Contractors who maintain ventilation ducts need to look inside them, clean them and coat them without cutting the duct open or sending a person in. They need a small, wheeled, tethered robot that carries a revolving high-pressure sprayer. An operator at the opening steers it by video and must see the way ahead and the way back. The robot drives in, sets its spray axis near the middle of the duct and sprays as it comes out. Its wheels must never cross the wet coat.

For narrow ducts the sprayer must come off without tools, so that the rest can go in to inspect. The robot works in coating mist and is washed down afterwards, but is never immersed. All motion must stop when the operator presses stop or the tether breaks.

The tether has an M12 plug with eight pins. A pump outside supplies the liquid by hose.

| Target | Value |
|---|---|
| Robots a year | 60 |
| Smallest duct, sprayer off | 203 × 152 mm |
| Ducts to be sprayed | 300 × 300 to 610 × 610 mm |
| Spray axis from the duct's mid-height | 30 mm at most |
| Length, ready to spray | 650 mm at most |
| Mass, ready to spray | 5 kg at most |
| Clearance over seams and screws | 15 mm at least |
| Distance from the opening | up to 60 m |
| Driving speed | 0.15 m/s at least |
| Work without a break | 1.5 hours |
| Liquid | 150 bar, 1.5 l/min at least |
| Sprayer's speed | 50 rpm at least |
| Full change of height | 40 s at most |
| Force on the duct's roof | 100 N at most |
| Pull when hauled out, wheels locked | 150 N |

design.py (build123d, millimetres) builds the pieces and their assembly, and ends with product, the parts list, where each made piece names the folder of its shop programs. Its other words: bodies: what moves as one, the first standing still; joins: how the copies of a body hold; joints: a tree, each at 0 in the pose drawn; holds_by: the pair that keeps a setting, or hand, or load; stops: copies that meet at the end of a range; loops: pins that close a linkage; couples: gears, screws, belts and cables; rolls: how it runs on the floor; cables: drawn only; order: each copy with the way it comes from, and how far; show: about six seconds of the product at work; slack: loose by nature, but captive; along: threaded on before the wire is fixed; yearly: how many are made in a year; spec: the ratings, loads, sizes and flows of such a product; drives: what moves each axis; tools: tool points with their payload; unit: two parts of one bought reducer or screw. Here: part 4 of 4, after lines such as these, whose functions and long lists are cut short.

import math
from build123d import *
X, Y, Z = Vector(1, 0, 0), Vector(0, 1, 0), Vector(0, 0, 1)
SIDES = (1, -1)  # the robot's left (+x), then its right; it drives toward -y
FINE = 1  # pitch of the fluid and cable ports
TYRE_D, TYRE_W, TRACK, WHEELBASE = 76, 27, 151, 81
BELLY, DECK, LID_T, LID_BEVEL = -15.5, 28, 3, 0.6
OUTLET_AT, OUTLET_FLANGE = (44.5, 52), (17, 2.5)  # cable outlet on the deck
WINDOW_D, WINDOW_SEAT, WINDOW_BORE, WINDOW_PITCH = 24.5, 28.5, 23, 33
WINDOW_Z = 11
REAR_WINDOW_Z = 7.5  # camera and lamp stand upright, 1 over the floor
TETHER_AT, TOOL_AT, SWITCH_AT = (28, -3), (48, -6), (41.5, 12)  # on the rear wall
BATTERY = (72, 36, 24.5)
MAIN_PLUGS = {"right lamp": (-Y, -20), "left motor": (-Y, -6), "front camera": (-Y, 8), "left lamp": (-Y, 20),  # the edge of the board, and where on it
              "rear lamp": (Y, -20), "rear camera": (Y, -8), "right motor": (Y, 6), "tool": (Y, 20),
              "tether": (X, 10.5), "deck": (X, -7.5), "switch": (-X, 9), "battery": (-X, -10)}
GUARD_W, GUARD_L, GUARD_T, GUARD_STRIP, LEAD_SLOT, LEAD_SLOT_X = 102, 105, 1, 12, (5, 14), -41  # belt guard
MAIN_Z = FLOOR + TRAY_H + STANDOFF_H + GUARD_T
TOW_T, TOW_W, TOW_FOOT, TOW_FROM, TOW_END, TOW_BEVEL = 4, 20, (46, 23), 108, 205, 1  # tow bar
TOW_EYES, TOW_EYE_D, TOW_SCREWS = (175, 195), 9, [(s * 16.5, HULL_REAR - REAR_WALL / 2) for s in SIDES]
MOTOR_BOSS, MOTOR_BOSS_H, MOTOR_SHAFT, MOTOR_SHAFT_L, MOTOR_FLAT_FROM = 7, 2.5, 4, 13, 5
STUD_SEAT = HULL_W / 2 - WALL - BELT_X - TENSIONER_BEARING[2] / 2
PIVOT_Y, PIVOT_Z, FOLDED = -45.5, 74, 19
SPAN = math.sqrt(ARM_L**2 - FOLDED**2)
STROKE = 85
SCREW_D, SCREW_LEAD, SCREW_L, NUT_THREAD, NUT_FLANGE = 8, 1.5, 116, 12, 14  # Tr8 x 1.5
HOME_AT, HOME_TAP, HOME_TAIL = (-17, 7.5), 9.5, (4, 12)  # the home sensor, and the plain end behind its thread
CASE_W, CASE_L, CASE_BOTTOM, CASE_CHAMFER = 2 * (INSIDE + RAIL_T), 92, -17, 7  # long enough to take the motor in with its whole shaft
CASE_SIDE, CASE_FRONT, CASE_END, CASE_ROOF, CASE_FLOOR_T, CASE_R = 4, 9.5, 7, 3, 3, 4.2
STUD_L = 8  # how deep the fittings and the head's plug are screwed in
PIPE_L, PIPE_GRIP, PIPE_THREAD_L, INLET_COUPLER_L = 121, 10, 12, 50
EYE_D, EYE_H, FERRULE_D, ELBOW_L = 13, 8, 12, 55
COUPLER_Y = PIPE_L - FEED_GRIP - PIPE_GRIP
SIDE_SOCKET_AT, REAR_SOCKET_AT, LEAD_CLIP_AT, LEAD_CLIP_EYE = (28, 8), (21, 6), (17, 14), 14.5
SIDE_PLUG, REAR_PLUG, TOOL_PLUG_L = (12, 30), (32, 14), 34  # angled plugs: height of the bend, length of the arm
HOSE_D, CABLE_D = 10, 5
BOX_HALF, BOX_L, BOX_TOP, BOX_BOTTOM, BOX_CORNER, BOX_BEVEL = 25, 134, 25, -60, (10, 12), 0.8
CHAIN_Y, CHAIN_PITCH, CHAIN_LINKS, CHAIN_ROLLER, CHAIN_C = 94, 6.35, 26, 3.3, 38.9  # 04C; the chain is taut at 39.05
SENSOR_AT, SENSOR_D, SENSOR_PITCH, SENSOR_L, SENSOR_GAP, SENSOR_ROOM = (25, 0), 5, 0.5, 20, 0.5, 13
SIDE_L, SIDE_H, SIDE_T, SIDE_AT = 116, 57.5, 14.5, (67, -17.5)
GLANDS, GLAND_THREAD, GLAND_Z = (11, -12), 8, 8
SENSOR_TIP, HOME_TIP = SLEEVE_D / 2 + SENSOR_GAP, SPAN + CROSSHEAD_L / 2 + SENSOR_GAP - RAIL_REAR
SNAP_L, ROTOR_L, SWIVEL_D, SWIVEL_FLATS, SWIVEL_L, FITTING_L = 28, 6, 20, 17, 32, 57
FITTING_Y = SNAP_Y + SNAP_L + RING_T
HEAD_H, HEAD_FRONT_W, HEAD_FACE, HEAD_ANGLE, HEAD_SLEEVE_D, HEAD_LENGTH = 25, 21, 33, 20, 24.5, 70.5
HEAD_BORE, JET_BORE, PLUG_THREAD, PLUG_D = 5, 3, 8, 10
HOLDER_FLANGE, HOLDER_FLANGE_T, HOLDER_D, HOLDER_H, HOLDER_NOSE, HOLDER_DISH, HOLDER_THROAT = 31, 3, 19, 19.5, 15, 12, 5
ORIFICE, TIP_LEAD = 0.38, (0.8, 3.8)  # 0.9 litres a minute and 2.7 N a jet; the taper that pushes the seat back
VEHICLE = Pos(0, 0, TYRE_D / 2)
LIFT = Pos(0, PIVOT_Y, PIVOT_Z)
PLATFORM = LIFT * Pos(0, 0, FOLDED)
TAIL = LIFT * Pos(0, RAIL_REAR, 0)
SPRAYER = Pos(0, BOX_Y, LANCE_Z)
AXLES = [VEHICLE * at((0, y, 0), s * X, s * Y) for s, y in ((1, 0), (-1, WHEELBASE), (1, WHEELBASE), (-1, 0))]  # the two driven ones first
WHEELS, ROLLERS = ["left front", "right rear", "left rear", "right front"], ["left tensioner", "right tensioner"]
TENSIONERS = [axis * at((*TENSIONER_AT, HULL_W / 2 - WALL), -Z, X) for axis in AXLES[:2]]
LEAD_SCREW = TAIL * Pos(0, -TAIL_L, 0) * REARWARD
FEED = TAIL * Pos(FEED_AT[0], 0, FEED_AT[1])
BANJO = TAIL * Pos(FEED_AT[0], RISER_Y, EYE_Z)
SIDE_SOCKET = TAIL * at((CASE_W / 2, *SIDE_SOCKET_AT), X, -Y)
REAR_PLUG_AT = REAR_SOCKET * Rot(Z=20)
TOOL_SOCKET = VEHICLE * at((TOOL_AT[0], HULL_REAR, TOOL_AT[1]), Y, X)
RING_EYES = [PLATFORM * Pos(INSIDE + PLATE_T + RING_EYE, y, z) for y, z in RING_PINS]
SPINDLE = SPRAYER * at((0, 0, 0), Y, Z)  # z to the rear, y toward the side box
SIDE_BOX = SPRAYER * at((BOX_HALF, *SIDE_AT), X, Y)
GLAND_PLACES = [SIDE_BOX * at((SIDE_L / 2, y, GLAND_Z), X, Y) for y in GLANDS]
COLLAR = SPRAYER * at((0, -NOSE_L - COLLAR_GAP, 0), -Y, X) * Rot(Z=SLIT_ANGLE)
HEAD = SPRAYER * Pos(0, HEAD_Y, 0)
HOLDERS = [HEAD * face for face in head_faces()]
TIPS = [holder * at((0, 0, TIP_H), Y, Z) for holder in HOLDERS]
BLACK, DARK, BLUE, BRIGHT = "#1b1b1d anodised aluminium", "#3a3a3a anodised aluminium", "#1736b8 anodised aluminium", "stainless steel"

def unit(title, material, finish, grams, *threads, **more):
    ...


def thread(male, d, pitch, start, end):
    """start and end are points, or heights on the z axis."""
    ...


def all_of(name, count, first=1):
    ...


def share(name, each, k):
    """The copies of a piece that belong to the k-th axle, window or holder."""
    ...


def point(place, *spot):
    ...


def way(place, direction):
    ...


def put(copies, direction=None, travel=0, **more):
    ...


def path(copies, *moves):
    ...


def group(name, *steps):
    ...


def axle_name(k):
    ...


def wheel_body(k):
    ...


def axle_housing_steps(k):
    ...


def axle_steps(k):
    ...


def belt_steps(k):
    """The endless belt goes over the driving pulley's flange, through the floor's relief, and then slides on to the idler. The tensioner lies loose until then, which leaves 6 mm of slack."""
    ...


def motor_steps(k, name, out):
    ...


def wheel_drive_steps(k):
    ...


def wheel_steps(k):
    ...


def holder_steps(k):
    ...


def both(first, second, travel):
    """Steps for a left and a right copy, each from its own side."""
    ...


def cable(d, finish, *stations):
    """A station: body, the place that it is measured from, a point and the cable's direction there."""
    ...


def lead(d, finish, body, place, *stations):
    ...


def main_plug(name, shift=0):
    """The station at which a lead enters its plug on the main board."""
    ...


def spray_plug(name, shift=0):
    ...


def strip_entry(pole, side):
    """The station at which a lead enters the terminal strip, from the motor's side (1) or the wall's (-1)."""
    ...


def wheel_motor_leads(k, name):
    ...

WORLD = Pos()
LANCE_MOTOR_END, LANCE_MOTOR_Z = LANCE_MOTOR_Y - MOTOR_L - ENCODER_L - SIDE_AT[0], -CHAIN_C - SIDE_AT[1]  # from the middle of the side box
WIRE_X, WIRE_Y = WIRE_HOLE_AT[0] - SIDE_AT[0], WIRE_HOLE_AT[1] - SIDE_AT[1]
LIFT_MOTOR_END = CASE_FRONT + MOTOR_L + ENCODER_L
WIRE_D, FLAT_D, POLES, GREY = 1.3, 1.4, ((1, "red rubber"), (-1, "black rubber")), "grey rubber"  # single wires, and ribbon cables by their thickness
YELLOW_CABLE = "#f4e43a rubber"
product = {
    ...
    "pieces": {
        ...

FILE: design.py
        "Head plug": unit("flush screw plug M8 x 1 with sealing coat", "stainless steel 316", BRIGHT, 2, thread(True, PLUG_THREAD, FINE, -1, -STUD_L)),
        "Tip seat": unit("saddle seat for reversible airless tip", "stainless steel 316", BRIGHT, 3),
        "Spray tip": unit(f"reversible airless spray tip with stop lug, carbide orifice {ORIFICE} mm, 250 bar", "stainless steel 420, hardened", BRIGHT, 30),
    },
    "bodies": {
        "frame": ["Hull-1"],
        **{name: wheel_body(k) for k, name in enumerate(WHEELS)},
        **{name: [f"Tensioner bearing outer-{k + 1}"] for k, name in enumerate(ROLLERS)},
        "lead screw": ["Lead screw-1", "Thrust bearing inner-1", "Lock nut-1", "Coupler-1", "Coupler set screw-1", "Lift motor shaft-1"],
        "crosshead": ["Crosshead-1", "Lead nut-1", *all_of("Trunnion", 2)],
        "inner arms": [*all_of("Inner arm", 2), "Lower roller-1", *all_of("Long bush", 2), "Centre bar-1", "Slide bar-1"],
        "outer arms": [*all_of("Outer arm", 2), "Upper roller-1", *all_of("Long bush", 2, 3), *all_of("Short bush", 4)],
        "platform": ["Left plate-1", "Right plate-1", "Pivot shaft-2", *all_of("Cross spacer", 2), *all_of("Plate screw", 6), *all_of("Ring pin", 2),
                     "Left box half-1", "Right box half-1", *all_of("Box dowel", 2), *all_of("Box screw", 5), *all_of("Keeper screw", 4), "Front bearing outer-1", "Rear bearing outer-1",
                     "Chain-1", "Lance motor-1", "Motor bracket-3", *share("Motor screw", 2, 2), *all_of("Bracket screw", 2), "Index sensor-1", "Sensor nut-1", "Grommet-1",
                     "Side box-1", *all_of("Side gasket", 2), "Sprayer board-1", *all_of("Sprayer board screw", 4), *all_of("Gland", 2), "Side cover-1", *all_of("Cover screw", 4), *all_of("Side box screw", 2),
                     "Swivel body-1", "Snap coupling-1", "Hose fitting-1", *all_of("Port ring", 2, 2), *all_of("Inlet standoff", 4), "Inlet block-1", *all_of("Inlet screw", 4)],
        "front ring": ["Pull ring-1"],
        "rear ring": ["Pull ring-2"],
        "lance pinion": ["Lance motor shaft-1", "Small sprocket-1", "Sprocket set screw-2"],
        "lance": ["Sleeve-1", "Front bearing inner-1", "Rear bearing inner-1", "Front circlip-1", "Sleeve circlip-1", "Large sprocket-1", "Sprocket set screw-1", "Port ring-1", "Swivel rotor-1",
                  "Collar-1", "Collar screw-1", "Lance-1", *all_of("Lance O-ring", 2), "Head-1", "Head plug-1", *all_of("Tip holder", 2), *all_of("Holder screw", 4),
                  *all_of("Seat O-ring", 2), *all_of("Tip seat", 2), *all_of("Stop pin", 2)],
        "left tip": ["Spray tip-1", "Tip clip-1"],
        "right tip": ["Spray tip-2", "Tip clip-2"],
    },
    # Sealing thread lock, which no join names, goes on all threads through the hull and the housings, on shafts, and under the axle spacers
    "joins": [
        *[[ring, f"Axle housing-{k + 1}", "press"] for k in range(4) for ring in [*share("Axle bearing outer", 2, k), f"Axle seal-{k + 1}"]],
        *[[f"Tyre-{k + 1}", f"Rim-{k + 1}", "glue"] for k in range(4)],  # stretched on, then tyre cyanoacrylate round both beads
        *[[f"Tensioner bearing inner-{n}", f"Tensioner stud-{n}", "glue"] for n in (1, 2)],  # retaining compound
        *[[f"Drive pin-{k + 1}", axle_name(k), "press"] for k in range(4)],
        *[[f"Long bush-{n}", part, "press"] for n in (1, 2) for part in (f"Inner arm-{n}", "Lower roller-1")],
        *[[f"Long bush-{n + 2}", part, "press"] for n in (1, 2) for part in (f"Outer arm-{n}", "Upper roller-1")],
        *[[f"Short bush-{n + k}", f"Outer arm-{n}", "press"] for n in (1, 2) for k in (0, 2)],
        *[[bar, f"Inner arm-{n}", "press"] for n in (1, 2) for bar in ("Centre bar-1", "Slide bar-1")],
        *[[part, "Crosshead-1", "press"] for part in all_of("Trunnion", 2)],
        ["Thrust bearing outer-1", "Tail block-1", "press"],
        ["Feed pipe-1", "Feed riser-1", "weld"],  # TIG, all round, and tried at 250 bar
        ["Left box half-1", "Right box half-1", "glue"],  # anaerobic flange sealant
        *[[f"Stop pin-{n}", f"Tip holder-{n}", "press"] for n in (1, 2)],
        ["Battery pad-1", "Battery-1", "glue"],  # self-adhesive
        *[[f"Box dowel-{n}", "Right box half-1", "press"] for n in (1, 2)],
        *[[f"Ring pin-{n}", "Right plate-1", "snap"] for n in (1, 2)],
        ["Front bearing inner-1", "Sleeve-1", "press"],
        ["Rear bearing inner-1", "Sleeve-1", "press"],
        *[[clip, "Sleeve-1", "snap"] for clip in ("Front circlip-1", "Sleeve circlip-1")],
        ["Grommet-1", "Left box half-1", "snap"],
        ["Collar-1", "Lance-1", "clamp"],
        ["Collar-1", "Sleeve-1", "clamp"],
        *[[f"Tip clip-{n}", f"Spray tip-{n}", "snap"] for n in (1, 2)],
    ],
    "joints": [
        *[{"name": name + " wheel", "type": "hinge", "on": "frame", "moves": name, "at": point(axis, 0, 0, TRACK / 2), "axis": [1, 0, 0]} for name, axis in zip(WHEELS, AXLES)],
        *[{"name": name, "type": "hinge", "on": "frame", "moves": name, "at": point(stud, 0, 0, STUD_SEAT), "axis": [1, 0, 0]} for name, stud in zip(ROLLERS, TENSIONERS)],
        {"name": "lift", "type": "slide", "on": "frame", "moves": "crosshead", "at": point(LIFT, 0, SPAN, 0), "axis": [0, -1, 0], "range": [0, STROKE]},  # lance 161 to 281 high
        {"name": "lead screw", "type": "hinge", "on": "frame", "moves": "lead screw", "at": point(LEAD_SCREW, 0, 0, 0), "axis": [0, 1, 0]},
        {"name": "inner arms", "type": "hinge", "on": "frame", "moves": "inner arms", "at": point(LIFT, 0, 0, 0), "axis": [1, 0, 0]},
        {"name": "outer arms", "type": "hinge", "on": "crosshead", "moves": "outer arms", "at": point(LIFT, 0, SPAN, 0), "axis": [-1, 0, 0]},
        {"name": "platform", "type": "hinge", "on": "outer arms", "moves": "platform", "at": point(PLATFORM, 0, 0, 0), "axis": [1, 0, 0]},
        *[{"name": name, "type": "hinge", "on": "platform", "moves": name, "at": point(eye, 0, 0, 0), "axis": [0, 1, 0], "slack": True}
          for name, eye in zip(("front ring", "rear ring"), RING_EYES)],
        {"name": "lance", "type": "hinge", "on": "platform", "moves": "lance", "at": point(SPRAYER, 0, 0, 0), "axis": [0, 1, 0]},
        {"name": "lance pinion", "type": "hinge", "on": "platform", "moves": "lance pinion", "at": point(SPRAYER, 0, CHAIN_Y, -CHAIN_C), "axis": [0, 1, 0]},
        *[{"name": name, "type": "hinge", "on": "lance", "moves": name, "at": point(tip, 0, 0, 0), "axis": way(tip, -Z), "range": [0, 180],
           "holds_by": [f"Tip seat-{k + 1}", f"Spray tip-{k + 1}"]} for k, (name, tip) in enumerate(zip(("left tip", "right tip"), TIPS))],  # pressed by the seat's O-ring
    ],
    "stops": [{"joint": "lift", "at": 0, "between": ["Left plate-1", "Left rail-1"]}, {"joint": "lift", "at": STROKE, "between": ["Trunnion-1", "Left rail-1"]},
              *[{"joint": name, "at": angle, "between": [f"Spray tip-{n}", f"Stop pin-{n}"]} for n, name in ((1, "left tip"), (2, "right tip")) for angle in (0, 180)]],
    "loops": [
        {"between": ["inner arms", "outer arms"], "at": point(LIFT, 0, SPAN / 2, FOLDED / 2), "axis": [1, 0, 0]},
        {"between": ["platform", "inner arms"], "type": "slot", "along": [0, 1, 0], "at": point(PLATFORM, 0, SPAN, 0), "axis": [1, 0, 0]},
    ],
    "couples": [
        {"follows": "left rear wheel", "drive": "left front wheel", "between": ["Idler pulley-1", "Pulley-1"], "belt": "Belt-1"},
        {"follows": "right front wheel", "drive": "right rear wheel", "between": ["Idler pulley-2", "Pulley-2"], "belt": "Belt-2"},
        *[{"follows": name, "drive": WHEELS[k] + " wheel", "between": [f"Tensioner bearing outer-{k + 1}", f"Pulley-{k + 1}"], "belt": f"Belt-{k + 1}", "crossed": True}
          for k, name in enumerate(ROLLERS)],
        {"follows": "lead screw", "drive": "lift", "ratio": 360 / SCREW_LEAD, "between": ["Lead screw-1", "Lead nut-1"], "unit": True},
        {"follows": "lance pinion", "drive": "lance", "between": ["Small sprocket-1", "Large sprocket-1"], "belt": "Chain-1"},
    ],
    "rolls": {"along": [0, -1, 0], "wheels": [[name + " wheel", f"Tyre-{k + 1}"] for k, name in enumerate(WHEELS)]},
    "drives": [  # speeds at the pack's 11.1 V
        {"joint": "left front wheel", "by": ["Wheel motor-1", "Wheel motor shaft-1"], "rated": 0.5, "peak": 1.2, "speed": 275},
        {"joint": "right rear wheel", "by": ["Wheel motor-2", "Wheel motor shaft-2"], "rated": 0.5, "peak": 1.2, "speed": 275},
        {"joint": "lift", "by": ["Lift motor-1", "Lift motor shaft-1"], "rated": 360, "peak": 380, "speed": 2.6},  # the screw passes on 29%, and locks itself
        {"joint": "lance", "by": ["Lance motor-1", "Lance motor shaft-1"], "rated": 0.48, "peak": 1.1, "speed": 375},
    ],
    "tools": [{"on": "Head-1", "at": point(HEAD, 0, HEAD_FACE / 2, 0), "payload_kg": 0.3}],  # the sprayer is the load; this is one jet's reaction when the other tip clogs, and the overspray

    # Rails: the pack gives 11.1 V and 4 A through a 4 A fuse on the main board and the main switch, which cuts all drives.
    # The main and the sprayer board each make their own 5 V, 0.1 A.
    # Wheel motors: main board U3 and U4, limited to 1.4 A, each by its red and black lead.
    # Lift motor: U5, by the deck cable and the terminal strip. Its encoder (5 V) and the home sensor (11.1 V) come back the same way to U2, which homes the lift
    #   folded and stops it short of both ends. U2 sets U5's current limit by the height: 0.64 A folded, 0.33 A at 20 mm of stroke, 0.19 A at 60 and 0.15 A at 85.
    #   So the scissor lifts with 100 N at most, 80 N of it against a duct's roof; U2 reads the shunt and the counts, and cuts the motor there. Lowering has the full current.
    # Lamps: Q1 (front) and Q2 (rear), 0.08 A a board. Cameras: 11.1 V, 0.1 A each; U7 puts one of them on the tether. F3 (0.75 A) guards their leads.
    # Sprayer: 11.1 V through F4 (1.5 A), by the deck cable and the upper yellow cable (A-coded plug); RS-485 by the lower one (B-coded).
    #   Its U3 drives the lance motor; encoder and index sensor go to its U2.
    # Tether: video, RS-485 and the stop loop, 5 mA through the remote's button and its 470 ohm end resistor. Q3 feeds all four bridges only while both U8 (by Q4) and U2 (by Q5)
    #   find 320 to 690 ohms there: an open, leaking or shorted loop stops the robot. The liquid is shut off at the pump.
    # Charging: the 12.6 V, 0.8 A lithium charger plugs into the tether socket, and sees the pack through F2 (1 A) and its thermistor on a pin of its own.
    "cables": [
        cable(HOSE_D, "#1440d8 rubber", ("platform", SPINDLE, (0, 0, FITTING_Y + FITTING_L), Z), ("platform", WORLD, (-6, 296, 161), (-2.5, 10, -0.5)),
              ("frame", WORLD, (-14, 325, 133), (-1, 0, -10)), ("frame", WORLD, (-11, 295, 105), (2, -10, -1)), ("frame", BANJO, (0, ELBOW_L, 0), -Y)),
        cable(CABLE_D, YELLOW_CABLE, ("platform", GLAND_PLACES[0], (0, 0, -6), Z), ("platform", GLAND_PLACES[0], (0, 0, 11), Z), ("platform", WORLD, (31, 180, 165), (-1, 10, 2.4)),
              ("platform", WORLD, (21, 256, 177), (-2, 10, 0)), ("frame", WORLD, (20, 301, 140), (1.5, 0, -10)), ("frame", REAR_PLUG_AT, (REAR_PLUG[1], 0, REAR_PLUG[0]), -X)),
        cable(CABLE_D, YELLOW_CABLE, ("platform", GLAND_PLACES[1], (0, 0, -6), Z), ("platform", GLAND_PLACES[1], (0, 0, 11), Z), ("platform", WORLD, (35, 194, 121), (0.5, 10, -2.2)),
              ("frame", WORLD, (42, 275, 93), (0.8, 10, -5)), ("frame", WORLD, (48, 314, 50), (0.5, 0, -10)), ("frame", WORLD, (50, 272, 22), (0, -10, -1)),
              ("frame", TOOL_SOCKET, (0, 0, TOOL_PLUG_L), -Z)),
        cable(CABLE_D, YELLOW_CABLE, ("frame", SIDE_SOCKET, (SIDE_PLUG[1], 0, SIDE_PLUG[0]), X), ("frame", WORLD, (52, 122, 79), (2.5, -10, -2)),
              ("frame", WORLD, (52, 95, 75.5), (-2, -10, -2)), ("frame", VEHICLE, (OUTLET_AT[0], OUTLET_AT[1] + 12, DECK + 3.8), -Y)),
        *wheel_motor_leads(0, "left motor"), *wheel_motor_leads(1, "right motor"),
        *[lead(FLAT_D, GREY, "frame", VEHICLE, ((s * WINDOW_PITCH, -40, WINDOW_Z), Y), ((s * 25, -12, 20), (-0.3 * s, 1, 0.1)), main_plug(name))
          for s, name in zip(SIDES, ("left lamp", "right lamp"))],
        lead(FLAT_D, GREY, "frame", VEHICLE, ((0, -31.4, WINDOW_Z), Y), ((6, -6, 21), (0.2, 1, 0)), main_plug("front camera")),
        lead(FLAT_D, GREY, "frame", VEHICLE, ((0, 109.4, REAR_WINDOW_Z), -Y), ((-4, 98, 15), (-0.3, -1, 0.8)), ((-7, 83, 20), -Y), main_plug("rear camera")),
        lead(FLAT_D, GREY, "frame", VEHICLE, ((-WINDOW_PITCH, 118, REAR_WINDOW_Z), -Y), ((-29, 101, 14), (0.3, -1, 0.7)), ((-22, 84, 19), (0.2, -1, 0)), main_plug("rear lamp")),
        lead(FLAT_D, GREY, "frame", VEHICLE, ((TOOL_AT[0], 114, TOOL_AT[1]), -Y), ((40, 102, 6), (-0.6, -0.7, 1)), ((26, 88, 22), (-0.6, -1, 0.1)), main_plug("tool")),
        lead(FLAT_D, GREY, "frame", VEHICLE, ((TETHER_AT[0], 114, TETHER_AT[1]), -Y), ((30, 103, 10), (0.3, -0.6, 1)), ((40, 88, 17.5), (0.6, -1, 0)), ((47, 72, 17.5), (0.2, -1, 0)),
             ((47, 58, 17.5), (-0.2, -1, 0)), main_plug("tether")),
        lead(FLAT_D, GREY, "frame", VEHICLE, ((*OUTLET_AT, DECK - 7), -Z), ((47.5, 44, 16), (0.3, -1, 0)), ((50, 20, 16), -Y), ((50, -2, 16), -Y), ((45, -8, 16), -X),  # with slack to lay the lid aside
             ((40.5, -2, 16), Y), ((45.5, 25, 18), (0.1, 1, 0)), main_plug("deck")),
        *[lead(d, colour, "frame", VEHICLE, ((-BATTERY[0] / 2, WHEELBASE / 2 + MAIN_PLUGS["battery"][1] + shift, 7.5), -X),
               ((LEAD_SLOT_X - 0.8, WHEELBASE / 2 + MAIN_PLUGS["battery"][1] + shift, MAIN_Z - 1), Z), main_plug("battery", shift))
          for d, colour, shift in ((WIRE_D + 0.3, "red rubber", 3), (WIRE_D + 0.3, "black rubber", -1), (1, "white rubber", -4))],  # the third is the thermistor's
        *[lead(WIRE_D + 0.3, "red rubber", "frame", VEHICLE, ((SWITCH_AT[0] + 2 * pole, 111, SWITCH_AT[1]), -Y), ((20, 99 - pole, 24), -X), ((-34, 90 + pole, 23), (-1, -0.7, 0)),
               ((-47 - pole, 62, 19), -Y), main_plug("switch", -3 * pole)) for pole in SIDES],
        lead(FLAT_D, GREY, "frame", TAIL, ((22.5, *SIDE_SOCKET_AT), -X), ((CASE_W / 2 - CASE_SIDE - LEAD_CLIP_EYE, LEAD_CLIP_AT[0] + 2.5, LEAD_CLIP_AT[1]), -Y),
             ((11, 11.5, 15), -X), ((-10, 14, 15), (-1, 0.3, 0)), ((-26, 45, 12), (-0.2, 1, -0.1)), ((-29.5, 74, 3), (-0.1, 0.2, -1)), strip_entry(3.5, -1)),
        lead(WIRE_D, POLES[0][1], "frame", TAIL, ((9, LIFT_MOTOR_END + 2, 0), Y), ((3, LIFT_MOTOR_END + 7, -4), (-1, 0, -0.4)), strip_entry(2, 1)),
        lead(WIRE_D, POLES[1][1], "frame", TAIL, ((-9, LIFT_MOTOR_END + 2, 0), Y), ((-11, LIFT_MOTOR_END + 5.5, -4.5), (-0.6, 0, -1)), strip_entry(3, 1)),
        lead(FLAT_D, GREY, "frame", TAIL, ((0, LIFT_MOTOR_END, 4), Y), ((-8, LIFT_MOTOR_END + 6, 6), -X), ((-14.5, LIFT_MOTOR_END + 1, -1), (0, -0.4, -1)), strip_entry(5, 1)),
        lead(FLAT_D, GREY, "frame", TAIL, ((HOME_AT[0], HOME_TIP + SENSOR_L + HOME_TAIL[1], HOME_AT[1]), Y), ((HOME_AT[0], CASE_FRONT, HOME_AT[1]), Y), ((-20, 35, 2), (0, 1, -0.3)),
             ((-14, 58, -8), Y), strip_entry(7, 1)),
        lead(FLAT_D, GREY, "frame", TAIL, ((REAR_SOCKET_AT[0], CASE_L - 13, REAR_SOCKET_AT[1]), -Y), ((16.5, 74.5, 9), (-1, 0, 0.3)), ((4, 81, 7), (-1, 0.3, -0.6)), strip_entry(0.5, 1)),
        *[lead(FLAT_D, GREY, "platform", SIDE_BOX, ((SIDE_L / 2 - 6, y, GLAND_Z), -X), spray_plug(name)) for y, name in zip(GLANDS, ("power", "signal"))],
        *[lead(WIRE_D, colour, "platform", SIDE_BOX, ((LANCE_MOTOR_END - 1, LANCE_MOTOR_Z + 9 * pole, -BOX_HALF), Z), ((-47.5, -19 + 2 * pole, -11), (1, 0, 1)),
               ((WIRE_X, WIRE_Y - 1 + pole, -4), Z), ((WIRE_X, WIRE_Y - 1 + pole, 3), Z), ((-32, -13 + pole, 9), (1, 0.4, 0)), spray_plug("motor", pole)) for pole, colour in POLES],
        lead(FLAT_D, GREY, "platform", SIDE_BOX, ((LANCE_MOTOR_END - 0.7, LANCE_MOTOR_Z, 5 - BOX_HALF), Z), ((-47, -14.5, -10.5), (1, 0.2, 1)), ((WIRE_X, WIRE_Y + 2, -4), Z),
             ((WIRE_X, WIRE_Y + 2, 4), Z), ((-31, -8, 11), (1, 0.6, 0)), spray_plug("encoder")),
        lead(FLAT_D, GREY, "platform", SIDE_BOX, ((-42, 17.5, SENSOR_TIP + SENSOR_L - BOX_HALF), Z), ((-34, 14, 10), (1, -0.5, 0)), spray_plug("index")),
    ],
    "order": [
        put("Hull-1"),
        put(all_of("Window", 2, 4), Y, 10), put(all_of("Window ring", 2, 4), Y, 10),
        put(all_of("Window washer", 3, 5), Y, 10), put(all_of("Window screw", 3, 5), Y, 10),
        path(["Camera-2", "Lamp board-3"], -12 * Y, 50 * Z), path(all_of("Lamp screw", 4, 7), -16 * Y, 50 * Z),
        put(["Tether socket-1", "Tool socket-1", "Main switch-1"], Y, 25),
        *[step for k in range(4) for step in axle_housing_steps(k)],
        *[step for k in (2, 3, 0, 1) for step in axle_steps(k)],
        *[step for k in range(2) for step in belt_steps(k)],
        *[step for k in range(2) for step in wheel_drive_steps(k)],
        put(all_of("Sealing washer", 4, 3), -Z, 10), put(all_of("Belly screw", 4), -Z, 15), put("Tow bar-1", -Z, 10), put(all_of("Tow bar screw", 2), -Z, 15),
        put("Battery-1", Z, 45), put("Battery pad-1", Z, 20), put(all_of("Board standoff", 4), Z, 45), put("Belt guard-1", Z, 20), put("Main board-1", Z, 20), put(all_of("Board screw", 4), Z, 20),
        group("bezel", put("Bezel-1"), put(all_of("Window", 3), -Y, 10), put(all_of("Window ring", 3), -Y, 10), put(all_of("Window washer", 4), -Y, 10),
              put([*all_of("Window screw", 4), "Vent screw-1"], -Y, 10), put(["Camera-1", *all_of("Lamp board", 2)], Y, 15), put(all_of("Lamp screw", 6), Y, 20),
              put("Bezel gasket-1", Y, 20)),
        put("@bezel", -Y, 25), put(all_of("Sealing washer", 2), -Y, 10), put(all_of("Bezel screw", 2), -Y, 15),
        group("outlet", put("Cable outlet-1"), put("Outlet O-ring-1", -Z, 10)),
        group("lid", put("Lid-1"), put("@outlet", Z, 15), put("Panel nut-1", -Z, 10)),
        put("Lid gasket-1", Z, 10), put("@lid", Z, 15), put(all_of("Lid screw", 6), Z, 20),
        *[step for k in range(4) for step in wheel_steps(k)],
        group("feed", put("Feed riser-1"), put("Feed pipe-1", Y, 10)),
        group("sealed feed", put("@feed"), put("Pipe O-ring-1", Y, 120), put("Pipe O-ring-2", Y, 40)),
        group("lift housing", put("Lift housing-1"), put("Lift socket-1", X, 20), path("Panel nut-2", -12 * X, -40 * Z), put(["Terminal strip-1", "Lead clip-1"], -Z, 40),
              put("Strip screw-1", Y, 15), put("Clip screw-1", X, 15),
              path(["Lift motor-1", "Lift motor shaft-1"], (MOTOR_SHAFT_L + 0.3) * Y, -40 * Z), put(all_of("Lift motor screw", 2), -Y, 20), put("Coupler-1", -Y, 10), put("Coupler set screw-1", Z, 10),
              put("Power socket-1", Y, 20), path("Panel nut-3", -8 * Y, -40 * Z), put("@sealed feed", -Y, 125), put("Pipe end ring-1", Y, 10), put("Inlet coupler-1", Y, 15)),
        group("crosshead", put("Crosshead-1"), put("Lead nut-1", Y, 20), *both("Trunnion-1", "Trunnion-2", 15)),
        group("lead screw", put("Lead screw-1"), put(["Thrust bearing outer-1", "Thrust bearing inner-1"], Y, 25), put("Lock nut-1", Y, 15)),
        group("lift drive", put("Tail block-1"), put("@lead screw", -Y, 30), put("Bearing retainer-1", -Y, 120), put(all_of("Retainer screw", 2), -Y, 15),
              put("Home sensor-1", -Y, 25), put("Sensor nut-2", -Y, 10), put("Tail gasket-1", Y, 10), put("@lift housing", Y, 15), put(all_of("Lift housing screw", 3), -Y, 35),
              put("@crosshead", -Y, 115),
              put("Floor gasket-1", -Z, 10), put("Housing floor-1", -Z, 10), put(all_of("Floor screw", 4), -Z, 15)),  # last, when all leads are on the strip
        group("inner arms", put("Inner arm-2"), put(["Centre bar-1", "Slide bar-1", "Lower roller-1"], X, 25), put("Inner arm-1", X, 25), *both("Long bush-1", "Long bush-2", 15)),
        *[group(f"outer arm {n}", put(f"Outer arm-{n}"), put(f"Short bush-{n}", -side * X, 10), put(f"Short bush-{n + 2}", side * X, 10)) for n, side in zip((1, 2), SIDES)],
        group("lift", put("@lift drive"), put("@inner arms", Z, 30), put("@outer arm 2", -X, 20), put("Upper roller-1", Z, 20), put("@outer arm 1", X, 20),
              *both("Long bush-3", "Long bush-4", 15), put(all_of("Pivot shaft", 2), X, 60), *both("Side sleeve-1", "Side sleeve-2", 15),
              *both("Left rail-1", "Right rail-1", 15), *both(["Pivot screw-1", "Tail screw-1"], ["Pivot screw-2", "Tail screw-2"], 25),
              put("Right plate-1", -X, 15), put(all_of("Cross spacer", 2), X, 60), put("Left plate-1", X, 15),
              *both(all_of("Plate screw", 6)[0::2], all_of("Plate screw", 6)[1::2], 15)),
        put("@lift", Z, 30), put(all_of("Deck post", 4), Z, 15), put(all_of("Post screw", 4), Z, 25),
        group("spindle", put("Sleeve-1"), put(["Front bearing outer-1", "Front bearing inner-1"], Y, 145), put("Front circlip-1", Y, 135), put("Large sprocket-1", Y, 60), put("Sprocket set screw-1", X, 15),
              put(["Rear bearing outer-1", "Rear bearing inner-1"], Y, 15), put("Sleeve circlip-1", Y, 8)),
        group("lance drive", *motor_steps(2, "Lance motor-1", Y), put("Small sprocket-1", Y, 15), put("Sprocket set screw-2", X, 15)),
        group("head", put("Head-1"), put("Head plug-1", -Y, 12), *holder_steps(0), *holder_steps(1), put("Lance O-ring-2", Y, 30)),
        group("sprayer", put("Right box half-1"), put(all_of("Box dowel", 2), X, 12), put("@spindle", X, 30), put("@lance drive", X, 30), put("Chain-1", in_place="opened"),
              put(all_of("Bracket screw", 2), -X, 20), put("Left box half-1", X, 30), put(all_of("Box screw", 5), X, 35), put(all_of("Keeper screw", 4), -Y, 35),
              put("Index sensor-1", X, 25), put("Sensor nut-1", X, 10), put("Grommet-1", X, 10),
              put("Side gasket-1", X, 10), put("Side box-1", X, 10), put("Sprayer board-1", X, 20), put(all_of("Sprayer board screw", 4), X, 20), put(all_of("Gland", 2), Y, 15),
              put("Side gasket-2", X, 10), put("Side cover-1", X, 10), put([*all_of("Cover screw", 4), *all_of("Side box screw", 2)], X, 30),
              put("Port ring-1", Y, 10), put(["Swivel rotor-1", "Swivel body-1"], Y, 15), put(all_of("Inlet standoff", 4), Y, 50), put("Inlet block-1", -Z, 35),
              put(all_of("Inlet screw", 4), Y, 35), put("Port ring-2", Y, 10), put("Snap coupling-1", Y, 15), put("Port ring-3", Y, 10), put("Hose fitting-1", Y, 15),
              put("Lance O-ring-1", -Y, 30), put("Lance-1", -Y, 25), put("Collar-1", -Y, 165), put("Collar screw-1", way(COLLAR, Y), 25), put("@head", -Y, 25)),
        put("Banjo ring-1", Z, 10), put("Hose elbow-1", Z, 15), put("Banjo ring-2", Z, 10), put("Banjo bolt-1", Z, 25),
        put("@sprayer", Z, 30), put(["Ring pin-1", "Pull ring-1"], X, 75), put(["Ring pin-2", "Pull ring-2"], X, 75),
        put("Tool plug-1", Y, 12), put("Side plug-1", X, 12), put("Rear plug-1", Y, 12),
    ],
    "show": [
        {"light": True, "seconds": 0.3},
        {"move": {"roll": 200}, "seconds": 1.3},
        {"move": {"lift": STROKE}, "seconds": 1.8},
        {"move": {"lance": 1080, "roll": 0}, "seconds": 3, "steady": True},
        {"move": {"lift": 0}, "seconds": 1.2},
    ],
    "spec": {
        "grams": 4000,
        "volts": 11.1, "watts": 15, "run_hours": 1.5,
        "loads": [{"in": "Lid-1", "bar": 0.15},  # the hull is only splashproof: the air in it warms by 40 degrees at most
                  {"on": "Tow bar-1", "newtons": 150, "way": [0, 1, 0], "at": point(VEHICLE, 0, TOW_EYES[1] + TOW_EYE_D / 2, BELLY - TOW_T / 2)}],  # hauled out with its wheels locked
        "flows": [
            {"of": "water", "bar": 150, "in": point(FEED, 0, COUPLER_Y + INLET_COUPLER_L - 2, 0), "out": point(BANJO, 0, ELBOW_L - 2, 0), "bore": 3},
            {"of": "water", "bar": 150, "in": point(SPRAYER, 0, FITTING_Y + FITTING_L - 2, 0), "out": point(HOLDERS[0], 0, 0, HOLDER_H - 2),
             "open": {"left tip": 0, "right tip": 0}, "shut": {"left tip": 90, "right tip": 90}, "bore": 0.35},  # both spray; they are turned by hand, outside the duct
        ],
    },
}
